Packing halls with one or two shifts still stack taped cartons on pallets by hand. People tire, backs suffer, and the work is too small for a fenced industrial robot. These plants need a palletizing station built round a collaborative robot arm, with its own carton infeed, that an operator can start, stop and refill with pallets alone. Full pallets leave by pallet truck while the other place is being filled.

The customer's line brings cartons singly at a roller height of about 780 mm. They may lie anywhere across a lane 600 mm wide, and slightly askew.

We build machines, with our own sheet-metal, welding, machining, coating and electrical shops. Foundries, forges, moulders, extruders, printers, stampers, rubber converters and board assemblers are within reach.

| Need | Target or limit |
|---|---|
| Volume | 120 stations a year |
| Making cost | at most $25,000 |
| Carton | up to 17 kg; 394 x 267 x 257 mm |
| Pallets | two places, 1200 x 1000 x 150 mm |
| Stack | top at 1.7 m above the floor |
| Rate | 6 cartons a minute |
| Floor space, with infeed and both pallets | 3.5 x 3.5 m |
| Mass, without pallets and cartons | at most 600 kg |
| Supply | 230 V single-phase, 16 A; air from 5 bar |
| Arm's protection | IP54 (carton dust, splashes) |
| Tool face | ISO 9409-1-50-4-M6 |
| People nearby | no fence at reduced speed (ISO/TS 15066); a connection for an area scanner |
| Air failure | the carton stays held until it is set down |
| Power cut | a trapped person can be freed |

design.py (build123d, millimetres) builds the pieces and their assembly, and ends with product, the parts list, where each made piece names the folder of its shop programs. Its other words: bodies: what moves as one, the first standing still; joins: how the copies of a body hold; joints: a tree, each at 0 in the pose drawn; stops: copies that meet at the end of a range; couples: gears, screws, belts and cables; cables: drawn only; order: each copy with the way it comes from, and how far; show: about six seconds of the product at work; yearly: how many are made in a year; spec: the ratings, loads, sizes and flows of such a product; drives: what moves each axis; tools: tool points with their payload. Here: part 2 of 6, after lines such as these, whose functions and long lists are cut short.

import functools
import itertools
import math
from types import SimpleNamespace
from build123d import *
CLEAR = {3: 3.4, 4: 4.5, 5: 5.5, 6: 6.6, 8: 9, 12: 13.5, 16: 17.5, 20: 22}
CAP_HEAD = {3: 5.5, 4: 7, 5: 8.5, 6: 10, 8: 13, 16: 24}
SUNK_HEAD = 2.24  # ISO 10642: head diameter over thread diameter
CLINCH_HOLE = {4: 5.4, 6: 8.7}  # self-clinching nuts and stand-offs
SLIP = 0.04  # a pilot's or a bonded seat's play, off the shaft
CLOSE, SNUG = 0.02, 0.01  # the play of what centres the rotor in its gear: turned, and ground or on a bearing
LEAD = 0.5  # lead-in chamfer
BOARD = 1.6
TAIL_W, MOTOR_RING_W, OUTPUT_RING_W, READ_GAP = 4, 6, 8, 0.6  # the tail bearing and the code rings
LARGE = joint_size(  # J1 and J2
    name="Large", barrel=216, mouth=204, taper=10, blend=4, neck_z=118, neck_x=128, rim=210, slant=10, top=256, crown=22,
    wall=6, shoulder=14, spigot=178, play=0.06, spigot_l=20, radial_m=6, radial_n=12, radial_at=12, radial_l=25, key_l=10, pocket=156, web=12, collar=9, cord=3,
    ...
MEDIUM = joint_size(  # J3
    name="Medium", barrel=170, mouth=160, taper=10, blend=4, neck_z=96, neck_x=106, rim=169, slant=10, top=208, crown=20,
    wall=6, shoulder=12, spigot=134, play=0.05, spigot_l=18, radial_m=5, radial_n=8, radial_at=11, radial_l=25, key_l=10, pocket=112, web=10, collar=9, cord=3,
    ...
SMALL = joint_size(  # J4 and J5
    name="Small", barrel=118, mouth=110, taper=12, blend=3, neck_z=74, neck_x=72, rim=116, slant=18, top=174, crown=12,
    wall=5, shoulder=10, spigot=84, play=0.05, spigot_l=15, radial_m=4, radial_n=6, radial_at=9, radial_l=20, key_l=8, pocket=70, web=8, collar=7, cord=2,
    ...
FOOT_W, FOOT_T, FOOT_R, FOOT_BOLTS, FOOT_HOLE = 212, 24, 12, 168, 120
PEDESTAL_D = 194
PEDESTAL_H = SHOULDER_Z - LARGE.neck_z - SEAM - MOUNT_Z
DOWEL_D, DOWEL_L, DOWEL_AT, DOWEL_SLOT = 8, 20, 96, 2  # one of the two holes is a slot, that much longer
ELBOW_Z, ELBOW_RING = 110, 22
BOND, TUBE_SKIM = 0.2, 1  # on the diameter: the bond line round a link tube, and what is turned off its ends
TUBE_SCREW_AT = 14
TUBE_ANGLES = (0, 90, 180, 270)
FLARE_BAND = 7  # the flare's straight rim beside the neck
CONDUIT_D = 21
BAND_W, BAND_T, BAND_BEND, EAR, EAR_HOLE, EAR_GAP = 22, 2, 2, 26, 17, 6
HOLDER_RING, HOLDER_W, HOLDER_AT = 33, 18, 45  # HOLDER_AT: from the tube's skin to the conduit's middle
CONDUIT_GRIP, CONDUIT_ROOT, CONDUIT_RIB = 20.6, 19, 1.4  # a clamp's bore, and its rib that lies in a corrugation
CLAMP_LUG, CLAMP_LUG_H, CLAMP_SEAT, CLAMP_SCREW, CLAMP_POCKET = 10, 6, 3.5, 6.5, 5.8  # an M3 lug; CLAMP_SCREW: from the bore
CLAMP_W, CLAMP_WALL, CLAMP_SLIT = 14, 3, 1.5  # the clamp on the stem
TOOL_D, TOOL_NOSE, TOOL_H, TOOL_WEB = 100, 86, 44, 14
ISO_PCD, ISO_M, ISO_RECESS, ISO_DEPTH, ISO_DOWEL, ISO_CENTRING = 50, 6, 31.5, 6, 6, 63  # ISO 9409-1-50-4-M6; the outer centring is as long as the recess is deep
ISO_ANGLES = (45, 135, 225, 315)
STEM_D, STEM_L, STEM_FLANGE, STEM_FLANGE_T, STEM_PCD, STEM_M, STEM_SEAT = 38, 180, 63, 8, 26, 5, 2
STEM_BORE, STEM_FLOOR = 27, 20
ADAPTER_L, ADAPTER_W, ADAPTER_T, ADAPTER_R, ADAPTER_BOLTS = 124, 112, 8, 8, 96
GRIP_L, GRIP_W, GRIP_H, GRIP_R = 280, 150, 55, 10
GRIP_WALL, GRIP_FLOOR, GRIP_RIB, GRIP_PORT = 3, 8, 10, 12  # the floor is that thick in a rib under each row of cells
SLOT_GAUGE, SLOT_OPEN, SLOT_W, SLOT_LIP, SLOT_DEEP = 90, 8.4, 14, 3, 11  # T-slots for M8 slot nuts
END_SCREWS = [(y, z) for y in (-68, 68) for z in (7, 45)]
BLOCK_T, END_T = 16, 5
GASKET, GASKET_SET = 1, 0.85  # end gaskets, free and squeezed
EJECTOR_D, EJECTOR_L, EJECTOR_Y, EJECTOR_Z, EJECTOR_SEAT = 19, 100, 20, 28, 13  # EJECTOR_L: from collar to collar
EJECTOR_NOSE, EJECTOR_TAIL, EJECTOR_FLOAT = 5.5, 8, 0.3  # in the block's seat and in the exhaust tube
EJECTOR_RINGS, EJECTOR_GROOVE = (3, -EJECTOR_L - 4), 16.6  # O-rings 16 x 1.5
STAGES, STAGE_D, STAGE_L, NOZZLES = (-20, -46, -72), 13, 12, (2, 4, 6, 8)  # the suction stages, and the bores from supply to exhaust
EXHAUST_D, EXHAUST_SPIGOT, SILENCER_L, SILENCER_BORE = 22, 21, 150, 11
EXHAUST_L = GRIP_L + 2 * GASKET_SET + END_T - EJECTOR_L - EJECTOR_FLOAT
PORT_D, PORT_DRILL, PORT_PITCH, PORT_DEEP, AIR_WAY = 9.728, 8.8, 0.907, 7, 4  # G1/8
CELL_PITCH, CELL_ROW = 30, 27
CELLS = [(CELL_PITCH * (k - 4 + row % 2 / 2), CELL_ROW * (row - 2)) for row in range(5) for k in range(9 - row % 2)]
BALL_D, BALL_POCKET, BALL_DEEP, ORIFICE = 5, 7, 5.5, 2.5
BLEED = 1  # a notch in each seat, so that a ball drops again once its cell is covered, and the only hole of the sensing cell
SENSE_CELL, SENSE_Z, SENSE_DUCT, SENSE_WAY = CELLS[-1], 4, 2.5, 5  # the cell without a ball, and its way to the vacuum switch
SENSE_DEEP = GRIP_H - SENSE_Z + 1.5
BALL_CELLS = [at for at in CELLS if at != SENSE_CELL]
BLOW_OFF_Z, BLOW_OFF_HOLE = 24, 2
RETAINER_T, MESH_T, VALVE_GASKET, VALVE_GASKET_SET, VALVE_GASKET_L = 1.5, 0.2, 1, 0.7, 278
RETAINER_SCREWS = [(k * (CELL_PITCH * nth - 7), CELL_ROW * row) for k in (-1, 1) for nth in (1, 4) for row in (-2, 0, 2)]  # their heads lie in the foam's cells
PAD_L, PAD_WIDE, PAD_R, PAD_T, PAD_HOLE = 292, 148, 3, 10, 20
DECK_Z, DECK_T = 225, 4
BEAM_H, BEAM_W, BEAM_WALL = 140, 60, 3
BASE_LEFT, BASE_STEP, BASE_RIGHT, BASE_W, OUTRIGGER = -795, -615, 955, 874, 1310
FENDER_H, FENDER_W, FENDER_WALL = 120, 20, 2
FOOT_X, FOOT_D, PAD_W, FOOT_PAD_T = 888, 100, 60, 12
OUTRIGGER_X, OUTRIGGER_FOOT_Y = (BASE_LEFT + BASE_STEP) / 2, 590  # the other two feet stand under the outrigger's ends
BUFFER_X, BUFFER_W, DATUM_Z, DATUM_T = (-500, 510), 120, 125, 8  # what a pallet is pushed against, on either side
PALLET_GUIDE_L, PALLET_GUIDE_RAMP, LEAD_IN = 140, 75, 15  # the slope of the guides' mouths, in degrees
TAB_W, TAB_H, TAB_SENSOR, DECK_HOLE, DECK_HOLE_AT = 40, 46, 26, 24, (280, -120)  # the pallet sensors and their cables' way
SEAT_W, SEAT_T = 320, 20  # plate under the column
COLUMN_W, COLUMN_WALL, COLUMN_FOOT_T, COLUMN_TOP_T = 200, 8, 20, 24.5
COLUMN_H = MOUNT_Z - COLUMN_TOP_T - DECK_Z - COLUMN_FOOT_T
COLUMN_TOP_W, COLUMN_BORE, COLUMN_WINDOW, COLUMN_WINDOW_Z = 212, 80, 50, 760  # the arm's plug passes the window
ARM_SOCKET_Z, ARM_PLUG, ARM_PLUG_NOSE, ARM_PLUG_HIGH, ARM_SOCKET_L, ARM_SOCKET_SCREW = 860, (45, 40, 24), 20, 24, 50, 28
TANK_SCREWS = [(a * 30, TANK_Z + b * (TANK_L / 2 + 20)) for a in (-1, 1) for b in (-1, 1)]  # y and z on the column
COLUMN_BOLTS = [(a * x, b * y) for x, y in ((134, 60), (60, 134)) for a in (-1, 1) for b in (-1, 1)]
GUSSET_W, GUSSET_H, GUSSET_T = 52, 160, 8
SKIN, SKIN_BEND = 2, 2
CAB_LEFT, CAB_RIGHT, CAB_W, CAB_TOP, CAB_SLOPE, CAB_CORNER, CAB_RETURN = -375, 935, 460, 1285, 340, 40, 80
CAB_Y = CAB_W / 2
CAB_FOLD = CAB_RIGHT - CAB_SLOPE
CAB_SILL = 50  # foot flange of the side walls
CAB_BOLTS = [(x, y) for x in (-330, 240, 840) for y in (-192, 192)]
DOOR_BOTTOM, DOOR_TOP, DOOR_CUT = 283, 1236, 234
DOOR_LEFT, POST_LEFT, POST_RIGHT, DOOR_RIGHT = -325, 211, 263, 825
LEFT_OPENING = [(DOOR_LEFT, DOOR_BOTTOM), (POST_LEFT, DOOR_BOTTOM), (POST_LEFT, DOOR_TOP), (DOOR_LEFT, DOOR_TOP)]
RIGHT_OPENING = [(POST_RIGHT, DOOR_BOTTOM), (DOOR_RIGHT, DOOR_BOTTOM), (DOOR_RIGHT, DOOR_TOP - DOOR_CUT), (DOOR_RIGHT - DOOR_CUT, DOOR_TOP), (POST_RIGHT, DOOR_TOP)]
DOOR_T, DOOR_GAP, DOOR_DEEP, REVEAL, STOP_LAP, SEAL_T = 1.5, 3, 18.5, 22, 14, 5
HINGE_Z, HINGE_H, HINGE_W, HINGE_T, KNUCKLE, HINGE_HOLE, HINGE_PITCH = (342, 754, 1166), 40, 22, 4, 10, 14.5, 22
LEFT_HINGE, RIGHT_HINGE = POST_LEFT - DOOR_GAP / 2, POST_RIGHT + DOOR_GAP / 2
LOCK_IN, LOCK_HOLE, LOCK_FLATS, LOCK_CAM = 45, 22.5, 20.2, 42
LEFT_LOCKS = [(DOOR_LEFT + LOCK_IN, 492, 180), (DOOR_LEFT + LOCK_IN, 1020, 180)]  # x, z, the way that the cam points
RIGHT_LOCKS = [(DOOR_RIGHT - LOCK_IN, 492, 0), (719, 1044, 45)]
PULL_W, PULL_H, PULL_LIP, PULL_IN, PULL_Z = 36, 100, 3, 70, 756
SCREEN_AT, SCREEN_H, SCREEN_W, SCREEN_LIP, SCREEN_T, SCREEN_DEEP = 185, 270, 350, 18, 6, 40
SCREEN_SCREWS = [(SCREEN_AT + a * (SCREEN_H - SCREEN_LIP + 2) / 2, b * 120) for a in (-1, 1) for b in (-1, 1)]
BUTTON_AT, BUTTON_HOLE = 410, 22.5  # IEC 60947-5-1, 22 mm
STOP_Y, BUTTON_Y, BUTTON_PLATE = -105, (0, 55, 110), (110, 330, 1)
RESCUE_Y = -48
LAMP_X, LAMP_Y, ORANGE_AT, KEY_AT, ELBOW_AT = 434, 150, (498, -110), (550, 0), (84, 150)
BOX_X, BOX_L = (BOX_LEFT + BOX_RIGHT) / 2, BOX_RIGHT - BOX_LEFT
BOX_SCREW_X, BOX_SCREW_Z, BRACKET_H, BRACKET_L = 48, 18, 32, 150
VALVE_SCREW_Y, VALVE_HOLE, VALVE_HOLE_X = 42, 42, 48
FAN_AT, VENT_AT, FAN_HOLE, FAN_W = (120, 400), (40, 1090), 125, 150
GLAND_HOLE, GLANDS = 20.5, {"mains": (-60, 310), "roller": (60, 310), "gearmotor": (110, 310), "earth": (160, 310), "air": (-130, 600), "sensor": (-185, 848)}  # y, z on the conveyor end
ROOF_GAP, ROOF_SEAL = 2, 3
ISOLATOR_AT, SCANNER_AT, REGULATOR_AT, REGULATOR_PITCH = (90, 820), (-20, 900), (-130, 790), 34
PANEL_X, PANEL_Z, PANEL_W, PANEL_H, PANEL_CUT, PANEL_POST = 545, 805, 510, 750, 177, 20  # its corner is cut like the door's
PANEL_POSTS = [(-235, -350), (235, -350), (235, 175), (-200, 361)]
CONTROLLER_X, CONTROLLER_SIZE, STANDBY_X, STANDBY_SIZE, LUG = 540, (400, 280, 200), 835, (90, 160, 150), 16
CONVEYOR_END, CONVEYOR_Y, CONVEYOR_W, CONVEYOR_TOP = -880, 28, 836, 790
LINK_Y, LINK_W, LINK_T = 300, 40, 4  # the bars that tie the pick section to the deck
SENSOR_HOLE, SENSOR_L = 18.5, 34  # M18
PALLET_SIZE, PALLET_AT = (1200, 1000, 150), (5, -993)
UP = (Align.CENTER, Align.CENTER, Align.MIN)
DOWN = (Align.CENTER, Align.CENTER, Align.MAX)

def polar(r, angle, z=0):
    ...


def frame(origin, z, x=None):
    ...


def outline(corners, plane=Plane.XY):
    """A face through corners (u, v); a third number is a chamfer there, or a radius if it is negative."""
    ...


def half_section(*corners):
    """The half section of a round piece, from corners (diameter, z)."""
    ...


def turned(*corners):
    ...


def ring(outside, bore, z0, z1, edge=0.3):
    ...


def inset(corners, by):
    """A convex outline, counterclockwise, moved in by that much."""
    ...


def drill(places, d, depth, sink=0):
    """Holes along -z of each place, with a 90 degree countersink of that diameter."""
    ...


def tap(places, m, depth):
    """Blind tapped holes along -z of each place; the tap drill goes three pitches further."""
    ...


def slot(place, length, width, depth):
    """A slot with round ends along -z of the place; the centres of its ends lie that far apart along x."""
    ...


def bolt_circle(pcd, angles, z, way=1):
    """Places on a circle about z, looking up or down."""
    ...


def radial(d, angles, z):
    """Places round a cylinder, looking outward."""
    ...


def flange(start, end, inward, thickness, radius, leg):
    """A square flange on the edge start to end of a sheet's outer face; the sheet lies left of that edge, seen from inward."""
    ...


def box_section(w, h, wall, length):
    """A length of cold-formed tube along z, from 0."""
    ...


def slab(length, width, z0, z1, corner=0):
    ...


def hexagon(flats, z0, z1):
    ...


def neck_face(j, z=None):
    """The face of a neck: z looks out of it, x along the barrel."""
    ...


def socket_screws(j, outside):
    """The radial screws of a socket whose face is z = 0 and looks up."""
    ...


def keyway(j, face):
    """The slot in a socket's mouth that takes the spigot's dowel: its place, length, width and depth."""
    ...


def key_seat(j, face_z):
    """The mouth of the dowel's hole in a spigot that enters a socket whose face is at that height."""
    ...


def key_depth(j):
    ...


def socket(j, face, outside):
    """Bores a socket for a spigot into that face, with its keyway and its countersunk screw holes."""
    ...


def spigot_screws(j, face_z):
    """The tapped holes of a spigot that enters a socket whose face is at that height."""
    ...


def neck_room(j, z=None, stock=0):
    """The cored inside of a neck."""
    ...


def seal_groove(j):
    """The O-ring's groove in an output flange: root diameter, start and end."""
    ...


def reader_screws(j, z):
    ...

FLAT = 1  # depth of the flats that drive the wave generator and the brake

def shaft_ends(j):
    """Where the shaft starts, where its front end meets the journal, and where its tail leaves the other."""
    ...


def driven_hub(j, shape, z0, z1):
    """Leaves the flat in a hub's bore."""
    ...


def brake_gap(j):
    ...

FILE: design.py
def brake_disc(j):
    """Its hub stands between the shaft's shoulder and the motor's code ring; the disc floats on the hub's teeth"""
    (z0, z1), tail, hub, disc = brake_gap(j), shaft_ends(j)[2], j.end_d + 6, j.brake_pcd - j.brake_m - 3
    wheel = turned((j.end_d, tail, 0.3), (hub, tail), (hub, z0 + 0.1), (disc, z0 + 0.1), (disc, z1 - 0.1), (hub, z1 - 0.1), (hub, j.z_code), (j.end_d, j.z_code))
    return driven_hub(j, wheel, j.z_back + 3, j.z_code - 2)


def code_d(j):
    return j.brake_pcd - CAP_HEAD[j.brake_m] - 3


SET_SCREW = 6


def motor_ring_screw(j):
    """Where the tip of the set screw meets the shaft's flat."""
    return frame((j.end_d / 2 - FLAT, 0, j.z_code + MOTOR_RING_W / 2), (1, 0, 0))


def output_ring_screw(j):
    """It faces the low side of the housing's rim, over which the key reaches it."""
    return frame(((SNUG - j.journal) / 2, 0, j.z_end - 2.5), (-1, 0, 0))


def set_screw_hole(tip, outside):
    deep = outside / 2 - abs(tip.position.X)
    drill([tip * Location((0, 0, deep))], 3, deep + 1)


def motor_code_ring(j):
    with BuildPart() as piece:
        add(driven_hub(j, ring(code_d(j), j.end_d, j.z_code, j.z_code + MOTOR_RING_W), j.z_code + 0.5, j.z_code + MOTOR_RING_W - 0.5))
        set_screw_hole(motor_ring_screw(j), code_d(j))
    return piece.part


def output_code_ring(j):
    """Its nose bears on the tail bearing's inner ring."""
    with BuildPart() as piece:
        revolve(half_section((j.journal, j.z_tail, 0.3), (j.tail.race_in, j.z_tail), (j.tail.race_in, j.z_tail + 1), (j.end_d + 4, j.z_tail + 1, 0.3), (j.end_d + 4, j.z_end, 0.3), (j.journal, j.z_end, 0.3)), Axis.Z)
        set_screw_hole(output_ring_screw(j), j.end_d + 4)
    return piece.part


def encoder_reader(j):
    """A round board with one read head over each code ring."""
    with BuildPart() as piece:
        with BuildSketch():
            Circle(j.carrier_bore / 2 - 0.05)
            Circle(j.tube_bore / 2 + 2, mode=Mode.SUBTRACT)
        extrude(amount=BOARD)
        drill(reader_screws(j, 0), 3.2, BOARD + 1)
        with Locations((0, code_d(j) / 2 - 1, 0)):
            Box(12, 4, j.z_reader - j.z_code - MOTOR_RING_W - READ_GAP, align=DOWN)
        with Locations((0, -j.end_d / 2, 0)):
            Box(10, 4, j.z_reader - j.z_end - READ_GAP, align=DOWN)
        with Locations((5 - j.carrier_bore / 2, 0, 0)):
            Box(6, 12, 6, align=DOWN)  # socket
    return piece.part


def o_ring(j):
    with BuildPart() as piece:
        Torus(seal_groove(j)[0] / 2 + j.cord / 2, j.cord / 2)
    return piece.part


# ================================================================ links
def foot_bolts(z):
    return [Location((a * FOOT_BOLTS / 2, b * FOOT_BOLTS / 2, z)) for a in (-1, 1) for b in (-1, 1)]


def pedestal_section(foot=PEDESTAL_D):
    """With a wider foot, the outline that the lathe follows."""
    j, floor = LARGE, PEDESTAL_H - LARGE.spigot_l - 1
    skirt = [(foot, FOOT_T), (PEDESTAL_D, FOOT_T)] if foot > PEDESTAL_D else []
    return half_section((FOOT_HOLE, 0), (foot, 0), *skirt, (PEDESTAL_D, PEDESTAL_H, LEAD), (j.spigot, PEDESTAL_H, LEAD), (j.spigot, floor), (j.neck_bore, floor),
                        (j.neck_bore, FOOT_T - 4, -8), (FOOT_HOLE, FOOT_T - 4))


def dowel_slot():
    """It takes up what the two dowels' pitch strays: place, length, width and depth."""
    return frame((-DOWEL_AT, 0, 0), (0, 0, -1), (1, 0, 0)), DOWEL_SLOT, DOWEL_D + 0.02, DOWEL_L / 2 + 2


def make_pedestal():
    with BuildPart() as piece:
        add(slab(FOOT_W, FOOT_W, 0, FOOT_T, FOOT_R))
        Cylinder(PEDESTAL_D / 2, FOOT_T, align=UP, mode=Mode.SUBTRACT)
        revolve(pedestal_section(), Axis.Z)
        drill([Location((0, 0, PEDESTAL_H)) * at for at in socket_screws(LARGE, PEDESTAL_D)], CLEAR[LARGE.radial_m], (PEDESTAL_D - LARGE.spigot) / 2 + 1, SUNK_HEAD * LARGE.radial_m)
        drill(foot_bolts(FOOT_T), CLEAR[16], FOOT_T + 1)
        slot(*keyway(LARGE, Location((0, 0, PEDESTAL_H))))
        drill(arm_dowels(0, -1)[:1], DOWEL_D + 0.02, DOWEL_L / 2 + 2, DOWEL_D + 2 * LEAD)
        slot(*dowel_slot())
    return piece.part


def elbow_skin():
    j, r = MEDIUM, MEDIUM.barrel / 2
    with BuildPart() as piece:
        with BuildSketch(Plane.XZ):
            with BuildLine():
                Polyline((0, ELBOW_Z + r), (0, 0), (j.mouth / 2, 0), (j.mouth / 2, ELBOW_RING - 4), (r, ELBOW_RING + 2), (r, ELBOW_Z))
                RadiusArc((r, ELBOW_Z), (0, ELBOW_Z + r), -r)
            make_face()
        revolve(axis=Axis.Z)
        with BuildSketch(Plane.YZ):
            with Locations((0, ELBOW_Z)):
                Circle(j.mouth / 2)
        extrude(amount=j.neck_x)
        fillet([e for e in piece.edges() if 1 < (e @ 0.5).X < j.neck_x - 1 and all(abs(math.hypot((e @ t).Y, (e @ t).Z - ELBOW_Z) - j.mouth / 2) < 0.01 for t in (0.2, 0.5, 0.8)) and e.geom_type != GeomType.LINE], j.blend)
    return piece.part


def elbow_room(past=1):
    j, r = MEDIUM, MEDIUM.barrel / 2 - MEDIUM.wall
    with BuildPart() as piece:
        with BuildSketch(Plane.XZ):
            with BuildLine():
                Polyline((0, ELBOW_Z + r), (0, -past), (j.neck_bore / 2, -past), (j.neck_bore / 2, ELBOW_RING), (r, ELBOW_RING + 28), (r, ELBOW_Z))
                RadiusArc((r, ELBOW_Z), (0, ELBOW_Z + r), -r)
            make_face()
        revolve(axis=Axis.Z)
        add(neck_room(j, ELBOW_Z, past - 1))
    return piece.part


ELBOW_MOUTH = frame((0, 0, 0), (0, 0, -1), (1, 0, 0))


def make_elbow():
    with BuildPart() as piece:
        add(elbow_skin())
        add(elbow_room(), mode=Mode.SUBTRACT)
        socket(MEDIUM, ELBOW_MOUTH, MEDIUM.mouth)
        socket(MEDIUM, neck_face(MEDIUM, ELBOW_Z), MEDIUM.mouth)
    return piece.part


def flare_band(f):
    return FLARE_BAND if f.joint.mouth - f.collar > 10 else f.waist - 10


def flare_section(f):
    """z = 0 is the face that bears on the neck."""
    j, floor, bore, seat = f.joint, f.length - f.socket, f.tube - 2 * f.wall, f.tube - TUBE_SKIM + BOND
    if j.pocket > bore:
        inside = [(seat, f.length, 1), (seat, floor), (bore, floor), (bore, min(floor - 4, f.waist - 6)), (j.pocket, -2), (j.pocket, -j.spigot_l, LEAD)]
    else:
        inside = [(seat, f.length, 1), (seat, floor), (bore, floor), (bore, 18), (j.pocket, 6), (j.pocket, -j.spigot_l, LEAD)]
    band = flare_band(f)
    return half_section((j.spigot - j.play, -j.spigot_l, 1), (j.spigot - j.play, 0), (j.mouth, 0, LEAD), (j.mouth, band, -3), (f.collar, f.waist, -f.sweep), (f.collar, f.length, 1), *inside)


def flare_screws(f):
    return radial(f.collar, TUBE_ANGLES, f.length - TUBE_SCREW_AT)


def flare(f):
    j = f.joint
    with BuildPart() as piece:
        revolve(flare_section(f), Axis.Z)
        drill(spigot_screws(j, 0), j.radial_m, (j.spigot - j.pocket) / 2 + 1)
        drill(key_seat(j, 0), j.radial_m - 0.02, key_depth(j))
        drill(flare_screws(f), CLEAR[f.screw], (f.collar - f.tube) / 2 + 1)
    return piece.part


def tube_seat(f):
    """From the joint's axis to the floor of the flare's socket."""
    return f.joint.neck_x + f.length - f.socket


def tube_length(first, last, span):
    return span - tube_seat(first) - tube_seat(last)


def tube_screws(first, last, span):
    heights = first.socket - TUBE_SCREW_AT, tube_length(first, last, span) - last.socket + TUBE_SCREW_AT
    return [at for z in heights for at in radial(first.tube - TUBE_SKIM, TUBE_ANGLES, z)]


def link_section(first, last, span):
    """Both ends are turned to size for their bond."""
    length, d, end, bore = tube_length(first, last, span), first.tube, first.tube - TUBE_SKIM, first.tube - 2 * first.wall
    z0, z1 = first.socket + 0.5, length - last.socket - 0.5
    return half_section((bore, 0), (end, 0, LEAD), (end, z0), (d, z0), (d, z1), (end, z1), (end, length, LEAD), (bore, length))


def link_tube(first, last, span):
    with BuildPart() as piece:
        revolve(link_section(first, last, span), Axis.Z)
        drill(tube_screws(first, last, span), first.screw, first.wall + 1)
    return piece.part


def band(tube, sides):
    """A strip rolled round a tube, with its ears along +x; with two sides, half of one, with an ear along -x as well."""
    r, bend, ear = tube / 2, BAND_BEND + BAND_T, EAR_GAP / 2
    centre = Vector(math.sqrt((r + bend) ** 2 - (ear + bend) ** 2), ear + bend)
    way, tip = centre.normalized(), r + EAR
    across = (lambda p: Vector(-p.X, p.Y)) if sides == 2 else (lambda p: Vector(p.X, -p.Y))
    crest = Vector(0, 1) if sides == 2 else Vector(-1, 0)
    between = (Vector(0, -1) - way).normalized()
    with BuildPart() as piece:
        with BuildSketch():
            with BuildLine():
                for skin, turn in ((r, bend), (r + BAND_T, BAND_BEND)):
                    ThreePointArc(way * skin, crest * skin, across(way * skin))
                    for side in (Vector, across):
                        ThreePointArc(side(way * skin), side(centre + between * turn), side(centre - Vector(0, turn)))
                        Line(side(centre - Vector(0, turn)), side(Vector(tip, centre.Y - turn)))
                for side in (Vector, across):
                    Line(side(Vector(tip, ear)), side(Vector(tip, ear + BAND_T)))
            make_face()
        extrude(amount=BAND_W / 2, both=True)
        drill([frame((x * (r + EAR_HOLE), ear + BAND_T, 0), (0, 1, 0)) for x in (1, -1)[:sides]], CLEAR[5], EAR_GAP + 2 * BAND_T + 1)
    return piece.part


def conduit_seat(x, width):
    """Bores a clamp for the conduit, with a rib in the middle and flared mouths."""
    half = [(CONDUIT_ROOT, CONDUIT_RIB / 2), (CONDUIT_GRIP, CONDUIT_RIB / 2), (CONDUIT_GRIP, width / 2 - 3), (CONDUIT_GRIP + 3, width / 2), (0, width / 2)]
    add(Location((x, 0, 0)) * turned(*half, *[(d, -z) for d, z in half[::-1]]), mode=Mode.SUBTRACT)


def clamp_screw(x, side=1):
    return frame((x, side * CLAMP_SEAT, 0), (0, side, 0), (0, 0, 1))


def clamp_lug(at):
    """The hexagon takes the screw's head on one side of a clamp, and its nut on the other."""
    add(at * slab(CLAMP_LUG, CLAMP_LUG, -CLAMP_SEAT, CLAMP_LUG_H - CLAMP_SEAT, 2))
    add(at * hexagon(CLAMP_POCKET, 0, HOLDER_RING), mode=Mode.SUBTRACT)
    drill([at], CLEAR[3], CLAMP_SEAT + 1)


HOLDER_SCREW_AT = HOLDER_AT + CONDUIT_D / 2 + CLAMP_SCREW


def make_conduit_holder():
    """One of two like halves, which the band's bolt and a screw of their own draw shut on the conduit. x = 0 is the tube's skin."""
    with BuildPart() as piece:
        with BuildSketch():
            with Locations((HOLDER_AT, 0)):
                Circle(HOLDER_RING / 2)
            with Locations((6, 0)):
                Rectangle(HOLDER_AT - 6, EAR_GAP, align=(Align.MIN, Align.CENTER))
            split(bisect_by=Plane.ZX)
        extrude(amount=HOLDER_W / 2, both=True)
        clamp_lug(clamp_screw(HOLDER_SCREW_AT))
        conduit_seat(HOLDER_AT, HOLDER_W)
        drill([frame((EAR_HOLE, EAR_GAP / 2, 0), (0, 1, 0))], CLEAR[5], EAR_GAP + 1)
    return piece.part


# ================================================================ tool flange and gripper
def tool_section():
    j = SMALL
    return half_section((ISO_RECESS, 0, LEAD), (ISO_CENTRING, 0, LEAD), (ISO_CENTRING, ISO_DEPTH), (TOOL_NOSE, ISO_DEPTH, 1), (TOOL_D, TOOL_H - 20), (TOOL_D, TOOL_H, LEAD), (j.spigot, TOOL_H, LEAD), (j.spigot, TOOL_H - j.spigot_l - 1),
                        (j.pocket, TOOL_H - j.spigot_l - 1), (j.pocket, TOOL_WEB), (20, TOOL_WEB), (20, ISO_DEPTH), (ISO_RECESS, ISO_DEPTH))


def make_tool_flange():
    j = SMALL
    with BuildPart() as piece:
        revolve(tool_section(), Axis.Z)
        drill([Location((0, 0, TOOL_H)) * at for at in socket_screws(j, TOOL_D)], CLEAR[j.radial_m], (TOOL_D - j.spigot) / 2 + 1, SUNK_HEAD * j.radial_m)
        slot(*keyway(j, Location((0, 0, TOOL_H))))
        drill(bolt_circle(ISO_PCD, ISO_ANGLES, 0, -1), ISO_M, TOOL_WEB + 1)
        drill(bolt_circle(ISO_PCD, [0], 0, -1), ISO_DOWEL - 0.02, TOOL_WEB + 1)
    return piece.part


def stem_section():
    under = STEM_L - STEM_FLANGE_T
    return half_section((0, 0), (STEM_D - SLIP, 0, LEAD), (STEM_D - SLIP, under), (STEM_FLANGE, under, LEAD), (STEM_FLANGE, STEM_L, LEAD), (ISO_RECESS - SLIP, STEM_L),
                        (ISO_RECESS - SLIP, STEM_L + ISO_DEPTH - 1, LEAD), (STEM_BORE, STEM_L + ISO_DEPTH - 1), (STEM_BORE, STEM_FLOOR), (0, STEM_FLOOR))


STEM_THREAD = 12


def make_stem():
    with BuildPart() as piece:
        revolve(stem_section(), Axis.Z)
        drill(bolt_circle(ISO_PCD, ISO_ANGLES, STEM_L), CLEAR[ISO_M], STEM_FLANGE_T + 1)
        drill(bolt_circle(ISO_PCD, [0], STEM_L), ISO_DOWEL + 0.02, STEM_FLANGE_T + 1)
        tap(bolt_circle(STEM_PCD, ISO_ANGLES, 0, -1), STEM_M, STEM_THREAD)
    return piece.part


def adapter_bolts(z):
    return [Location((a * ADAPTER_BOLTS / 2, b * SLOT_GAUGE / 2, z)) for a in (-1, 1) for b in (-1, 1)]


def make_adapter_plate():
    with BuildPart() as piece:
        add(slab(ADAPTER_L, ADAPTER_W, 0, ADAPTER_T, ADAPTER_R))
        drill([Location((0, 0, ADAPTER_T))], STEM_D, STEM_SEAT)
        drill(adapter_bolts(ADAPTER_T), CLEAR[8], ADAPTER_T + 1)
        drill(bolt_circle(STEM_PCD, ISO_ANGLES, 0, -1), CLEAR[STEM_M], ADAPTER_T, SUNK_HEAD * STEM_M)
    return piece.part


def gripper_outline():
    return [(-GRIP_W / 2, 0, -1), (GRIP_W / 2, 0, -1), (GRIP_W / 2, GRIP_H, -GRIP_R), (-GRIP_W / 2, GRIP_H, -GRIP_R)]


def chamber_outline():
    """The vacuum chamber in the extrusion: it goes round the cells' ribs, the screw ports and the T-slots."""
    side, port, roof, under = GRIP_W / 2 - GRIP_WALL, GRIP_W / 2 - GRIP_PORT, GRIP_H - GRIP_WALL, GRIP_H - SLOT_DEEP - GRIP_WALL
    near, far = (SLOT_GAUGE / 2 + k * (SLOT_W / 2 + GRIP_WALL) for k in (-1, 1))
    channels = [(CELL_ROW * row + y, z) for row in (0, 1) for y, z in ((GRIP_RIB / 2, GRIP_FLOOR), (GRIP_RIB / 2, GRIP_WALL), (CELL_ROW - GRIP_RIB / 2, GRIP_WALL), (CELL_ROW - GRIP_RIB / 2, GRIP_FLOOR))]
    half = channels + [(port, GRIP_FLOOR), (port, GRIP_PORT), (side, GRIP_PORT), (side, under - 1), (port, under - 1), (port, roof), (far, roof), (far, under), (near, under), (near, roof)]
    return [(y, z, -1) for y, z in half] + [(-y, z, -1) for y, z in half[::-1]]


def gripper_section():
    lip, floor, slots = GRIP_H - SLOT_LIP, GRIP_H - SLOT_DEEP, []
    for y in (SLOT_GAUGE / 2, -SLOT_GAUGE / 2):
        half = [(SLOT_OPEN / 2, GRIP_H), (SLOT_OPEN / 2, lip), (SLOT_W / 2, lip), (SLOT_W / 2, floor)]
        slots += [(y + u, z) for u, z in half] + [(y - u, z) for u, z in half[::-1]]
    corners = gripper_outline()
    return outline(corners[:3] + slots + corners[3:], Plane.YZ) - outline(chamber_outline(), Plane.YZ)


END_THREAD = 12


def end_screws(way, out=0):
    return [frame((way * (GRIP_L / 2 + out), y, z), (way, 0, 0)) for y, z in END_SCREWS]


def retainer_screws(z=0):
    return [frame((x, y, z), (0, 0, -1)) for x, y in RETAINER_SCREWS]


SENSE_MOUTH, SENSE_L = frame((GRIP_L / 2, SENSE_CELL[1], SENSE_Z), (1, 0, 0)), GRIP_L / 2 - SENSE_CELL[0]


def cell(orifice):
    seat = BALL_DEEP + (BALL_POCKET - orifice) / 2 / math.tan(math.radians(59))
    return turned((0, -1), (BALL_POCKET, -1), (BALL_POCKET, BALL_DEEP), (orifice, seat), (orifice, GRIP_FLOOR + 1), (0, GRIP_FLOOR + 1))


def make_gripper_body():
    with BuildPart() as ball_cell:
        add(cell(ORIFICE))
        with BuildSketch():
            SlotCenterPoint((ORIFICE / 4, 0), (0, 0), BLEED)
        extrude(amount=GRIP_FLOOR + 1)
    with BuildPart() as piece:
        extrude(gripper_section(), GRIP_L / 2, both=True)
        for places, tool in ((BALL_CELLS, ball_cell.part), ([SENSE_CELL], cell(BLEED))):
            with Locations(places):
                add(tool, mode=Mode.SUBTRACT)
        drill([SENSE_MOUTH], SENSE_DUCT, SENSE_L)
        drill(retainer_screws(), 3, GRIP_FLOOR + 1)
        tap(end_screws(1) + end_screws(-1), 4, END_THREAD)
    return piece.part


def end_holes(thickness):
    return [Location((y, z, thickness)) for y, z in END_SCREWS]


def gripper_end(thickness):
    """A plate of the body's outline; its x and y are the body's y and z."""
    with BuildPart() as piece:
        extrude(outline(gripper_outline()), thickness, dir=(0, 0, 1))
        drill(end_holes(thickness), CLEAR[4], thickness + 1)
    return piece.part


def ejector_seats(z=0, way=-1):
    return [frame((y, EJECTOR_Z, z), (0, 0, way)) for y in (-EJECTOR_Y, EJECTOR_Y)]


def make_end_plate():
    """Both ejectors exhaust through it."""
    with BuildPart() as piece:
        add(gripper_end(END_T))
        drill(ejector_seats(), EXHAUST_SPIGOT, END_T + 1)
    return piece.part


def exhaust_section():
    """z = 0 is the end plate's outer face."""
    spigot = EXHAUST_SPIGOT - SLIP
    return half_section((EJECTOR_D, 0), (spigot, 0, 0.3), (spigot, END_T), (EXHAUST_D, END_T), (EXHAUST_D, EXHAUST_L), (EJECTOR_D, EXHAUST_L, LEAD))


def make_exhaust_tube():
    """Leads an ejector's cold spent air through the vacuum chamber, and holds the cartridge in its seat against the supply's 140 N."""
    with BuildPart() as piece:
        revolve(exhaust_section(), Axis.Z)
    return piece.part


def silencer():
    return ring(EJECTOR_D + 0.4, SILENCER_BORE, END_T, END_T + SILENCER_L, 1)


def block_ports():
    """The two ejectors' supplies and the vacuum switch on top, and the blow-off in the far side."""
    return [frame((y, GRIP_H, BLOCK_T / 2), (0, 1, 0)) for y in (-EJECTOR_Y, EJECTOR_Y, SENSE_CELL[1])] + [frame((GRIP_W / 2, BLOW_OFF_Z, BLOCK_T / 2), (1, 0, 0))]


SENSE_INLET, BLOW_OFF_OUTLET = (frame((y, z, 0), (0, 0, -1)) for y, z in ((SENSE_CELL[1], SENSE_Z), (GRIP_W / 2 - PORT_DEEP - 1, BLOW_OFF_Z)))


def make_ejector_block():
    """The cartridges' nozzle ends lie in blind seats, whose side walls the supplies enter."""
    ports = block_ports()
    with BuildPart() as piece:
        add(gripper_end(BLOCK_T))
        drill(ejector_seats(), EJECTOR_D, EJECTOR_SEAT, EJECTOR_D + 2 * LEAD)
        drill(ports, PORT_DRILL, PORT_DEEP + 3)
        drill(ports, PORT_D, PORT_DEEP)
        drill(ports[:2], AIR_WAY, GRIP_H - EJECTOR_Z)
        drill(ports[2:3], SENSE_WAY, SENSE_DEEP)
        drill([SENSE_INLET], SENSE_DUCT, BLOCK_T / 2)
        drill([BLOW_OFF_OUTLET], BLOW_OFF_HOLE, BLOCK_T / 2)
    return piece.part


def make_end_gasket():
    with BuildPart() as piece:
        extrude(outline(gripper_outline()), GASKET, dir=(0, 0, 1))
        extrude(outline(chamber_outline()), GASKET, dir=(0, 0, 1), mode=Mode.SUBTRACT)
        drill(end_holes(GASKET), CLEAR[4], GASKET + 1)
        drill([SENSE_INLET], SENSE_DUCT + 1, GASKET + 1)
    return piece.part


def perforated(length, thickness, hole, places=CELLS, screws=RETAINER_SCREWS):
    with BuildPart() as piece:
        with BuildSketch():
            RectangleRounded(length, PAD_WIDE, PAD_R)
            for d, some in ((hole, places), (CLEAR[3], screws)):
                if some:
                    with Locations(some):
                        Circle(d / 2, mode=Mode.SUBTRACT)
        extrude(amount=thickness)
    return piece.part


def make_valve_gasket():
    return perforated(VALVE_GASKET_L, VALVE_GASKET, BALL_POCKET)


def dust_screen():
    """The balls lie on it."""
    return perforated(VALVE_GASKET_L, MESH_T, 2.5, [(x, y + k * 2) for x, y in CELLS for k in (-1, 1)])


def make_ball_retainer():
    """The valve plate: it comes off by its screws, with the foam on it, and frees screen and balls."""
    return perforated(PAD_L, RETAINER_T, BALL_POCKET)


def make_foam_pad():
    return perforated(PAD_L, PAD_T, PAD_HOLE, screws=())

def ejector():
    """An in-line cartridge: the supply enters its nose, draws the chamber's air in at three stages, and leaves by its tail. z = 0 is the block's inner face."""
    d, body, tail = EJECTOR_D - 0.06, EJECTOR_D - 2, -EJECTOR_L - EJECTOR_TAIL
    front, back = ([(d, z + 1), (EJECTOR_GROOVE, z + 1), (EJECTOR_GROOVE, z - 1), (d, z - 1)] for z in EJECTOR_RINGS)
    collars = [(d, 0), (EXHAUST_D, 0), (EXHAUST_D, -2), (body, -2), (body, 2 - EJECTOR_L), (EXHAUST_D, 2 - EJECTOR_L), (EXHAUST_D, -EJECTOR_L), (d, -EJECTOR_L)]
    stages = [corner for z, before, after in zip(STAGES, NOZZLES, NOZZLES[1:])
              for corner in ((before, z + STAGE_L / 2), (STAGE_D, z + STAGE_L / 2), (STAGE_D, z - STAGE_L / 2), (after, z - STAGE_L / 2))]
    with BuildPart() as piece:
        revolve(half_section((NOZZLES[0], 0), (8, EJECTOR_NOSE), (d, EJECTOR_NOSE, LEAD), *front, *collars, *back, (d, tail, LEAD), (NOZZLES[-1], tail), *stages[::-1]), Axis.Z)
        drill([at for z in STAGES for at in radial(body, (0, 180), z)], 5, 4)
    return piece.part


def ejector_flap():
    """It lies on a stage's holes from inside: suction lifts it, and without supply it keeps the vacuum in the chamber."""
    return ring(STAGE_D, STAGE_D - 2, -STAGE_L / 2, STAGE_L / 2, 0)


def ejector_ring():
    with BuildPart() as piece:
        Torus(8.75, 0.75)
    return piece.part


def air_fitting(tube=6, high=20):
    d = tube + 6
    with BuildPart() as piece:
        revolve(half_section((0, -6), (PORT_D, -6, LEAD), (PORT_D, 0), (d, 0), (d, high - 2), (d + 2, high - 2), (d + 2, high), (tube + 0.1, high), (tube + 0.1, high - 14), (0, high - 14)), Axis.Z)
        add(hexagon(d + 1, 0, 5))
        drill([Location((0, 0, high - 14))], tube - 2, high - 7)
    return piece.part


def air_switch():
    return turned((0, -6), (PORT_D, -6, LEAD), (PORT_D, 0), (15, 0), (15, 22, 1), (8, 22), (8, 28), (0, 28))


def slot_nut():
    with BuildPart() as piece:
        add(slab(20, SLOT_W - 1, -7, 0, 1))
        Hole(4)
    return piece.part


CLIP_REACH, CLIP_W = STEM_D / 2 + CONDUIT_D / 2 + 2, 6
CLAMP_SCREW_AT = CLIP_REACH + CONDUIT_D / 2 + CLAMP_SCREW


def make_conduit_clamp():
    """A collar that is slit through the conduit's seat: one screw draws it onto stem and conduit, so that no pull reaches the tubes."""
    with BuildPart() as piece:
        with BuildSketch():
            Circle(STEM_D / 2 + CLAMP_WALL)
            with Locations((CLIP_REACH, 0)):
                Circle(CONDUIT_D / 2 + CLAMP_WALL)
            Rectangle(CLIP_REACH, CONDUIT_D, align=(Align.MIN, Align.CENTER))
            Circle(STEM_D / 2, mode=Mode.SUBTRACT)
        extrude(amount=CLAMP_W / 2, both=True)
        for side in (1, -1):
            clamp_lug(clamp_screw(CLAMP_SCREW_AT, side))
        conduit_seat(CLIP_REACH, CLAMP_W)
        Box(2 * CLAMP_SCREW_AT, CLAMP_SLIT, 2 * CLAMP_W, align=(Align.MIN, Align.CENTER, Align.CENTER), mode=Mode.SUBTRACT)
    return piece.part


def conduit_clip():
    with BuildPart() as piece:
        with BuildSketch():
            Circle(STEM_D / 2 + 1.5)
            with Locations((CLIP_REACH, 0)):
                Circle(CONDUIT_GRIP / 2 + 1.5)
                Circle(CONDUIT_GRIP / 2, mode=Mode.SUBTRACT)
            Circle((STEM_D - SLIP) / 2, mode=Mode.SUBTRACT)
        extrude(amount=CLIP_W)
    return piece.part


# ================================================================ base and column
def stud_holes(foot_at):
    return [frame((0, -BEAM_H / 2, z), (0, -1, 0)) for z in foot_at]


def beam(length, foot_at=()):
    """A length of 140 x 60 tube along z, its height along y, with holes in its underside for the feet's studs."""
    with BuildPart() as piece:
        add(box_section(BEAM_W, BEAM_H, BEAM_WALL, length))
        if foot_at:
            drill(stud_holes(foot_at), CLEAR[20], BEAM_WALL + 1)
    return piece.part


RAIL_L, CROSS_L, END_CAP_T = BASE_RIGHT - BASE_STEP, BASE_W - 2 * BEAM_W, DECK_T
RAIL_FEET, LONG_FENDER = [FOOT_X - BASE_STEP], OUTRIGGER + 2 * END_CAP_T


def make_base_rail():
    return beam(RAIL_L, RAIL_FEET)


def make_cross_beam():
    return beam(CROSS_L)


def make_outrigger_beam():
    return beam(OUTRIGGER)


def make_pallet_stop():
    """Closes an end of the outrigger, beside which the pallet is set."""
    return slab(BASE_STEP - BASE_LEFT, BEAM_H + DECK_T, 0, END_CAP_T, 2)


PALLET_SIDE, PALLET_END = PALLET_AT[0] - PALLET_SIZE[0] / 2, -PALLET_AT[1] - PALLET_SIZE[1] / 2


def make_pallet_buffer():
    """Welded to the rail along y = 0; the pallet's corner block meets its far edge."""
    deep = PALLET_END - BASE_W / 2
    with BuildPart() as piece:
        extrude(outline([(-BUFFER_W / 2, 0), (BUFFER_W / 2, 0), (BUFFER_W / 2, deep, -10), (-BUFFER_W / 2, deep, -10)]), DATUM_T, dir=(0, 0, 1))
    return piece.part


def make_pallet_guide():
    """Welded to the outrigger along x = 0; its ramp, which begins at y = 0, leads the pallet's side to its line."""
    proud = PALLET_SIDE - BASE_STEP
    with BuildPart() as piece:
        extrude(outline([(0, 0), (2, 0), (proud, PALLET_GUIDE_RAMP, -30), (proud, PALLET_GUIDE_L, -3), (0, PALLET_GUIDE_L)]), DATUM_T, dir=(0, 0, 1))
    return piece.part


def sensor_tab(thickness):
    """Welded on along y = 0."""
    with BuildPart() as piece:
        extrude(outline([(-TAB_W / 2, 0), (-TAB_W / 2, -TAB_H, -6), (TAB_W / 2, -TAB_H, -6), (TAB_W / 2, 0)]), thickness, dir=(0, 0, 1))
        drill([Location((0, -TAB_SENSOR, thickness))], SENSOR_HOLE, thickness + 1)
    return piece.part


def make_sensor_tab():
    return sensor_tab(DECK_T)


def make_long_fender():
    return box_section(FENDER_W, FENDER_H, FENDER_WALL, LONG_FENDER)


def make_short_fender():
    return box_section(FENDER_W, FENDER_H, FENDER_WALL, BASE_W)


def controller_bolts():
    return [(CONTROLLER_X + a * (CONTROLLER_SIZE[0] + LUG) / 2, b * (CONTROLLER_SIZE[1] / 2 - 30)) for a in (-1, 1) for b in (-1, 1)]


def column_bolts(z):
    return [Location((x, y, z)) for x, y in COLUMN_BOLTS]


def standby_bolts():
    return [(STANDBY_X + x, y) for x, y in lug_holes(STANDBY_SIZE)]


def link_bolts():
    return [(OUTRIGGER_X, CONVEYOR_Y + k * LINK_Y) for k in (-1, 1)]


def deck_nuts():
    return [Location((x, y, DECK_T)) for x, y in CAB_BOLTS + controller_bolts() + standby_bolts() + link_bolts()]


def make_deck():
    half = [(BASE_LEFT, OUTRIGGER / 2), (BASE_STEP, OUTRIGGER / 2), (BASE_STEP, BASE_W / 2, -3), (BASE_RIGHT, BASE_W / 2, -3)]
    with BuildPart() as piece:
        extrude(outline(half + [(c[0], -c[1], *c[2:]) for c in half[::-1]]), DECK_T, dir=(0, 0, 1))
        drill(column_bolts(DECK_T), 18, DECK_T + 1)
        drill(deck_nuts(), CLINCH_HOLE[6], DECK_T + 1)
        drill([Location((*DECK_HOLE_AT, DECK_T))], DECK_HOLE, DECK_T + 1)
    return piece.part


def bolt_plate(thickness, hole):
    with BuildPart() as piece:
        add(slab(SEAT_W, SEAT_W, 0, thickness, 6))
        drill(column_bolts(thickness), hole, thickness + 1)
    return piece.part


def make_column_seat():
    return bolt_plate(SEAT_T, 16)


def make_column_foot():
    return bolt_plate(COLUMN_FOOT_T, CLEAR[16])


def tapped_pad(width, thickness, m, length=None):
    with BuildPart() as piece:
        add(slab(length or width, width, 0, thickness, 4))
        Hole(m / 2)
    return piece.part


def make_foot_pad():
    return tapped_pad(PAD_W - 12, FOOT_PAD_T, 20)


def make_outrigger_pad():
    return tapped_pad(PAD_W, FOOT_PAD_T, 20, BASE_STEP - BASE_LEFT - 4 * BEAM_WALL)


COLUMN_Z = DECK_Z + COLUMN_FOOT_T


def on_column(side, y, z):
    """A place on the face toward the console (1) or the conveyor (-1), in the column's own heights; its x is up."""
    return frame((side * COLUMN_W / 2, y, z - COLUMN_Z), (side, 0, 0), (0, 0, 1))


COLUMN_WINDOW_AT = on_column(1, 0, COLUMN_WINDOW_Z)


def arm_socket_screws():
    return [on_column(1, k * ARM_SOCKET_SCREW, ARM_SOCKET_Z + ARM_SOCKET_L / 2) for k in (-1, 1)]


def tank_screws():
    return [on_column(-1, y, z) for y, z in TANK_SCREWS]


def make_column():
    with BuildPart() as piece:
        add(box_section(COLUMN_W, COLUMN_W, COLUMN_WALL, COLUMN_H))
        drill([COLUMN_WINDOW_AT], COLUMN_WINDOW, COLUMN_WALL + 1)
        drill(arm_socket_screws(), 4, COLUMN_WALL + 1)
        drill(tank_screws(), 6, COLUMN_WALL + 1)
    return piece.part


def make_gusset():
    with BuildPart() as piece:
        extrude(outline([(0, 0, 8), (GUSSET_W, 0), (GUSSET_W, 12), (12, GUSSET_H), (0, GUSSET_H)]), GUSSET_T, dir=(0, 0, 1))
    return piece.part


def arm_dowels(z, way=1):
    return bolt_circle(2 * DOWEL_AT, (0, 180), z, way)


def arm_plate_blank(thickness):
    with BuildPart() as piece:
        add(slab(COLUMN_TOP_W, COLUMN_TOP_W, 0, thickness, FOOT_R))
        Hole(COLUMN_BORE / 2)
    return piece.part


def make_arm_plate():
    with BuildPart() as piece:
        add(arm_plate_blank(COLUMN_TOP_T))
        drill(foot_bolts(COLUMN_TOP_T), 16, COLUMN_TOP_T + 1)
        drill(arm_dowels(COLUMN_TOP_T), DOWEL_D - 0.02, DOWEL_L / 2)
    return piece.part


def levelling_foot(d, m, height):
    with BuildPart() as piece:
        revolve(half_section((0, 0), (d, 0, 1), (d, 8, -3), (0.45 * d, 0.2 * d, -10), (1.5 * m, 0.3 * d), (m, 0.3 * d), (m, height, 1), (0, height)), Axis.Z)
        add(hexagon(1.4 * m, 0.3 * d, 0.3 * d + 0.5 * m))
    return piece.part


# ================================================================ cabinet
FOLD = SKIN + SKIN_BEND
CORNER_X, CORNER_Y, CORNER_IN = CAB_RIGHT - CAB_CORNER, CAB_Y - CAB_CORNER, CAB_CORNER - SKIN
CONSOLE = Plane((CAB_FOLD, 0, CAB_TOP), x_dir=(1, 0, -1), z_dir=(1, 0, 1))
FRONT = Plane.XZ.offset(CAB_Y)


def slope_z(x):
    return CAB_TOP - (x - CAB_FOLD)


def rolled_corner():
    """The round corner at the console's end; its top edge follows the slope."""
    with BuildPart() as above:
        for angle in range(-10, 101, 10):
            low = slope_z(CORNER_X + CORNER_IN * math.sin(math.radians(angle)))
            with BuildSketch(Plane((CORNER_X, -CORNER_Y, 0), x_dir=polar(1, angle - 90), z_dir=polar(1, angle - 180))):
                with Locations((CAB_CORNER - 8, low)):
                    Rectangle(14, 80, align=(Align.MIN, Align.MIN))
        loft()
    with BuildPart() as piece:
        with BuildSketch(Plane((CORNER_X, -CORNER_Y, DECK_Z))):
            Circle(CAB_CORNER)
            Circle(CORNER_IN, mode=Mode.SUBTRACT)
            Rectangle(CAB_CORNER, CAB_CORNER, align=(Align.MIN, Align.MAX), mode=Mode.INTERSECT)
        extrude(amount=slope_z(CORNER_X) + 5 - DECK_Z)
        add(above.part, mode=Mode.SUBTRACT)
    return piece.part


def side_wall():
    step, sill = CORNER_X - 10, DECK_Z + FOLD
    with BuildPart() as piece:
        extrude(outline([(CAB_LEFT, sill), (step, sill), (step, DECK_Z), (CORNER_X, DECK_Z), (CORNER_X, slope_z(CORNER_X)), (CAB_FOLD, CAB_TOP), (CAB_LEFT, CAB_TOP)], FRONT), SKIN, dir=(0, 1, 0))
        add(flange((step - 4, -CAB_Y, sill), (CAB_LEFT + FOLD, -CAB_Y, sill), (0, 1, 0), SKIN, SKIN_BEND, CAB_SILL))
        add(rolled_corner())
        with Locations((CAB_RIGHT, -CORNER_Y, DECK_Z)):
            Box(SKIN, CAB_RETURN - CAB_CORNER, slope_z(CAB_RIGHT - SKIN) - DECK_Z, align=(Align.MAX, Align.MIN, Align.MIN))
        drill([Location((x, y, DECK_Z + SKIN)) for x, y in CAB_BOLTS if y < 0], 8, SKIN + 1)
    return piece.part


def on_front(x, z, turn=0):
    return Location(FRONT) * Location((x, z, 0), turn)


def edge_flanges(corners, thickness, radius, leg, short):
    """A flange into the cabinet along each side of an outline on its front."""
    spots = [Vector(x, -CAB_Y, z) for x, z in corners]
    return [flange(a + (b - a).normalized() * short, b - (b - a).normalized() * short, (0, 1, 0), thickness, radius, leg) for a, b in zip(spots, spots[1:] + spots[:1])]


def hinge_screws(x, side):
    return [on_front(x + side * HINGE_HOLE, z + k * HINGE_PITCH / 2) for z in HINGE_Z for k in (-1, 1)]


def make_front_wall():
    with BuildPart() as piece:
        add(side_wall())
        for opening in (LEFT_OPENING, RIGHT_OPENING):
            extrude(outline([(*c, -SKIN_BEND) for c in opening], FRONT), SKIN, dir=(0, 1, 0), mode=Mode.SUBTRACT)
        drill(hinge_screws(LEFT_HINGE, 1) + hinge_screws(RIGHT_HINGE, -1), CLINCH_HOLE[4], SKIN + 1)
    return piece.part


REVEAL_GAP = 1


def reveal(opening):
    """A flat bar bent round a door's opening, between the wall and the door stop."""
    behind = FRONT.offset(-SKIN)
    with BuildPart() as piece:
        extrude(outline([(*c, -FOLD) for c in inset(opening, -SKIN)], behind), REVEAL - SKIN, dir=(0, 1, 0))
        extrude(outline([(*c, -SKIN_BEND) for c in opening], behind), REVEAL - SKIN, dir=(0, 1, 0), mode=Mode.SUBTRACT)
        with Locations(((opening[0][0] + opening[1][0]) / 2, -CAB_Y, DOOR_BOTTOM)):
            Box(REVEAL_GAP, 3 * REVEAL, 3 * SKIN, mode=Mode.SUBTRACT)
    return piece.part


def make_left_reveal():
    return reveal(LEFT_OPENING)


def make_right_reveal():
    return reveal(RIGHT_OPENING)


def on_back(x, z):
    return frame((x, CAB_Y, z), (0, 1, 0), (-1, 0, 0))


def make_back_wall():
    with BuildPart() as piece:
        add(mirror(side_wall(), Plane.XZ, mode=Mode.PRIVATE))
        add(on_back(*FAN_AT) * slab(FAN_HOLE, FAN_HOLE, -SKIN - 1, 1, 1), mode=Mode.SUBTRACT)
        drill([on_back(PANEL_X + u, PANEL_Z + v) for u, v in PANEL_POSTS], CLINCH_HOLE[6], SKIN + 1)
    return piece.part


def on_roof(x, y):
    return Location((x, y, CAB_TOP))


def on_console(down, y):
    return Location(CONSOLE) * Location((down, y, 0))


VALVE_X = BOX_X - 28
ELBOW_HOLE = 32.5


def make_roof():
    """The top and the console, in one."""
    end, lean = CAB_RIGHT - SKIN, SKIN / math.sqrt(2)
    profile = [(CAB_LEFT, CAB_TOP), (CAB_FOLD, CAB_TOP, -FOLD), (end, slope_z(end)), (end - lean, slope_z(end) - lean),
               (CAB_FOLD - SKIN * math.tan(math.radians(22.5)), CAB_TOP - SKIN, -SKIN_BEND), (CAB_LEFT, CAB_TOP - SKIN)]
    corner = (CORNER_X - CAB_FOLD) * math.sqrt(2)
    with BuildPart() as piece:
        extrude(outline(profile, Plane.XZ), CAB_Y - SKIN, both=True)
        with BuildSketch(CONSOLE):
            with Locations((corner + CAB_CORNER, CORNER_Y + CAB_CORNER), (corner + CAB_CORNER, -CORNER_Y - CAB_CORNER)):
                Rectangle(2 * CAB_CORNER, 2 * CAB_CORNER)
            with Locations((corner, CORNER_Y), (corner, -CORNER_Y)):
                Ellipse(CORNER_IN * math.sqrt(2), CORNER_IN, mode=Mode.SUBTRACT)
            with Locations((SCREEN_AT, 0)):
                RectangleRounded(SCREEN_H - 2 * SCREEN_LIP + 2, SCREEN_W - 2 * SCREEN_LIP + 2, 1)
        extrude(amount=SKIN + 1, both=True, mode=Mode.SUBTRACT)
        add(on_roof(0, 0) * slab(COLUMN_TOP_W + 2 * ROOF_GAP, COLUMN_TOP_W + 2 * ROOF_GAP, -SKIN - 1, 1, FOOT_R + ROOF_GAP), mode=Mode.SUBTRACT)
        drill([on_console(*at) for at in SCREEN_SCREWS], CLEAR[4], SKIN + 1)
        drill([on_console(BUTTON_AT, y) for y in (STOP_Y, *BUTTON_Y, RESCUE_Y)] + [on_roof(*at) for at in ((LAMP_X, -LAMP_Y), (LAMP_X, LAMP_Y), ORANGE_AT, KEY_AT)], BUTTON_HOLE, SKIN + 1)
        drill([on_roof(*ELBOW_AT)], ELBOW_HOLE, SKIN + 1)
        drill([on_roof(BOX_X + VALVE_HOLE_X, 0)], VALVE_HOLE, SKIN + 1)
        drill([on_roof(VALVE_X, k * VALVE_SCREW_Y) for k in (-1, 1)], CLINCH_HOLE[4], SKIN + 1)
    return piece.part


def make_button_plate():
    with BuildPart() as piece:
        add(slab(*BUTTON_PLATE[:2], 0, BUTTON_PLATE[2], 5))
        drill([Location((0, y, BUTTON_PLATE[2])) for y in (STOP_Y, *BUTTON_Y, RESCUE_Y)], BUTTON_HOLE, BUTTON_PLATE[2] + 1)
    return piece.part


def on_end(y, z):
    return frame((CAB_LEFT, y, z), (-1, 0, 0), (0, -1, 0))


def regulator_screws():
    return [on_end(REGULATOR_AT[0] + k * REGULATOR_PITCH / 2, REGULATOR_AT[1] + 34) for k in (-1, 1)]


def make_end_wall():
    with BuildPart() as piece:
        with Locations((CAB_LEFT, 0, DECK_Z)):
            Box(SKIN, CAB_W - 2 * SKIN, CAB_TOP - SKIN - DECK_Z, align=(Align.MIN, Align.CENTER, Align.MIN))
        add(on_end(*VENT_AT) * slab(FAN_HOLE, FAN_HOLE, -SKIN - 1, 1, 1), mode=Mode.SUBTRACT)
        drill([on_end(*at) for at in GLANDS.values()], GLAND_HOLE, SKIN + 1)
        drill([on_end(*ISOLATOR_AT), on_end(*SCANNER_AT)], BUTTON_HOLE, SKIN + 1)
        drill(regulator_screws(), CLINCH_HOLE[4], SKIN + 1)
    return piece.part


def make_console_wall():
    with BuildPart() as piece:
        with Locations((CAB_RIGHT, 0, DECK_Z)):
            Box(SKIN, CAB_W - 2 * CAB_RETURN, slope_z(CAB_RIGHT - SKIN) - DECK_Z, align=(Align.MAX, Align.CENTER, Align.MIN))
    return piece.part


def make_door_stop():
    behind, whole = FRONT.offset(-REVEAL), [LEFT_OPENING[0], *RIGHT_OPENING[1:4], LEFT_OPENING[3]]
    with BuildPart() as piece:
        extrude(outline([(*c, -3) for c in inset(whole, -8)], behind), SKIN, dir=(0, 1, 0))
        for opening in (LEFT_OPENING, RIGHT_OPENING):
            extrude(outline([(*c, -3) for c in inset(opening, STOP_LAP)], behind), SKIN, dir=(0, 1, 0), mode=Mode.SUBTRACT)
    return piece.part


def door_seal(opening):
    behind = FRONT.offset(-REVEAL)
    with BuildPart() as piece:
        extrude(outline(inset(opening, 1), behind), SEAL_T, dir=(0, -1, 0))
        extrude(outline(inset(opening, STOP_LAP - 2), behind), SEAL_T, dir=(0, -1, 0), mode=Mode.SUBTRACT)
    return piece.part


def door(opening, hinge_x, side, locks, pull_x):
    flat = inset(opening, DOOR_GAP + 2 * DOOR_T)
    with BuildPart() as piece:
        extrude(outline(flat, FRONT), DOOR_T, dir=(0, 1, 0))
        add(edge_flanges(flat[::-1], DOOR_T, DOOR_T, DOOR_DEEP, 1))
        with BuildSketch(FRONT):
            with Locations([Location((x, z), turn) for x, z, turn in locks]):
                add(lock_hole(LOCK_HOLE, LOCK_FLATS))
            with Locations((pull_x, PULL_Z)):
                RectangleRounded(PULL_W - 2 * PULL_LIP + 0.4, PULL_H - 2 * PULL_LIP + 0.4, 1)
        extrude(amount=-DOOR_T, mode=Mode.SUBTRACT)
        drill(hinge_screws(hinge_x, side), CLINCH_HOLE[4], DOOR_T + 1)
    return piece.part


def lock_hole(d, flats):
    with BuildSketch() as hole:
        Circle(d / 2)
        Rectangle(d + 1, flats, mode=Mode.INTERSECT)
    return hole.sketch


def make_left_door():
    return door(LEFT_OPENING, LEFT_HINGE, -1, LEFT_LOCKS, DOOR_LEFT + PULL_IN)


def make_right_door():
    return door(RIGHT_OPENING, RIGHT_HINGE, 1, RIGHT_LOCKS, DOOR_RIGHT - PULL_IN)


def box_screws(y):
    return [frame((a * BOX_SCREW_X, b * y, BOX_SCREW_Z), (0, b, 0)) for a in (-1, 1) for b in (-1, 1)]
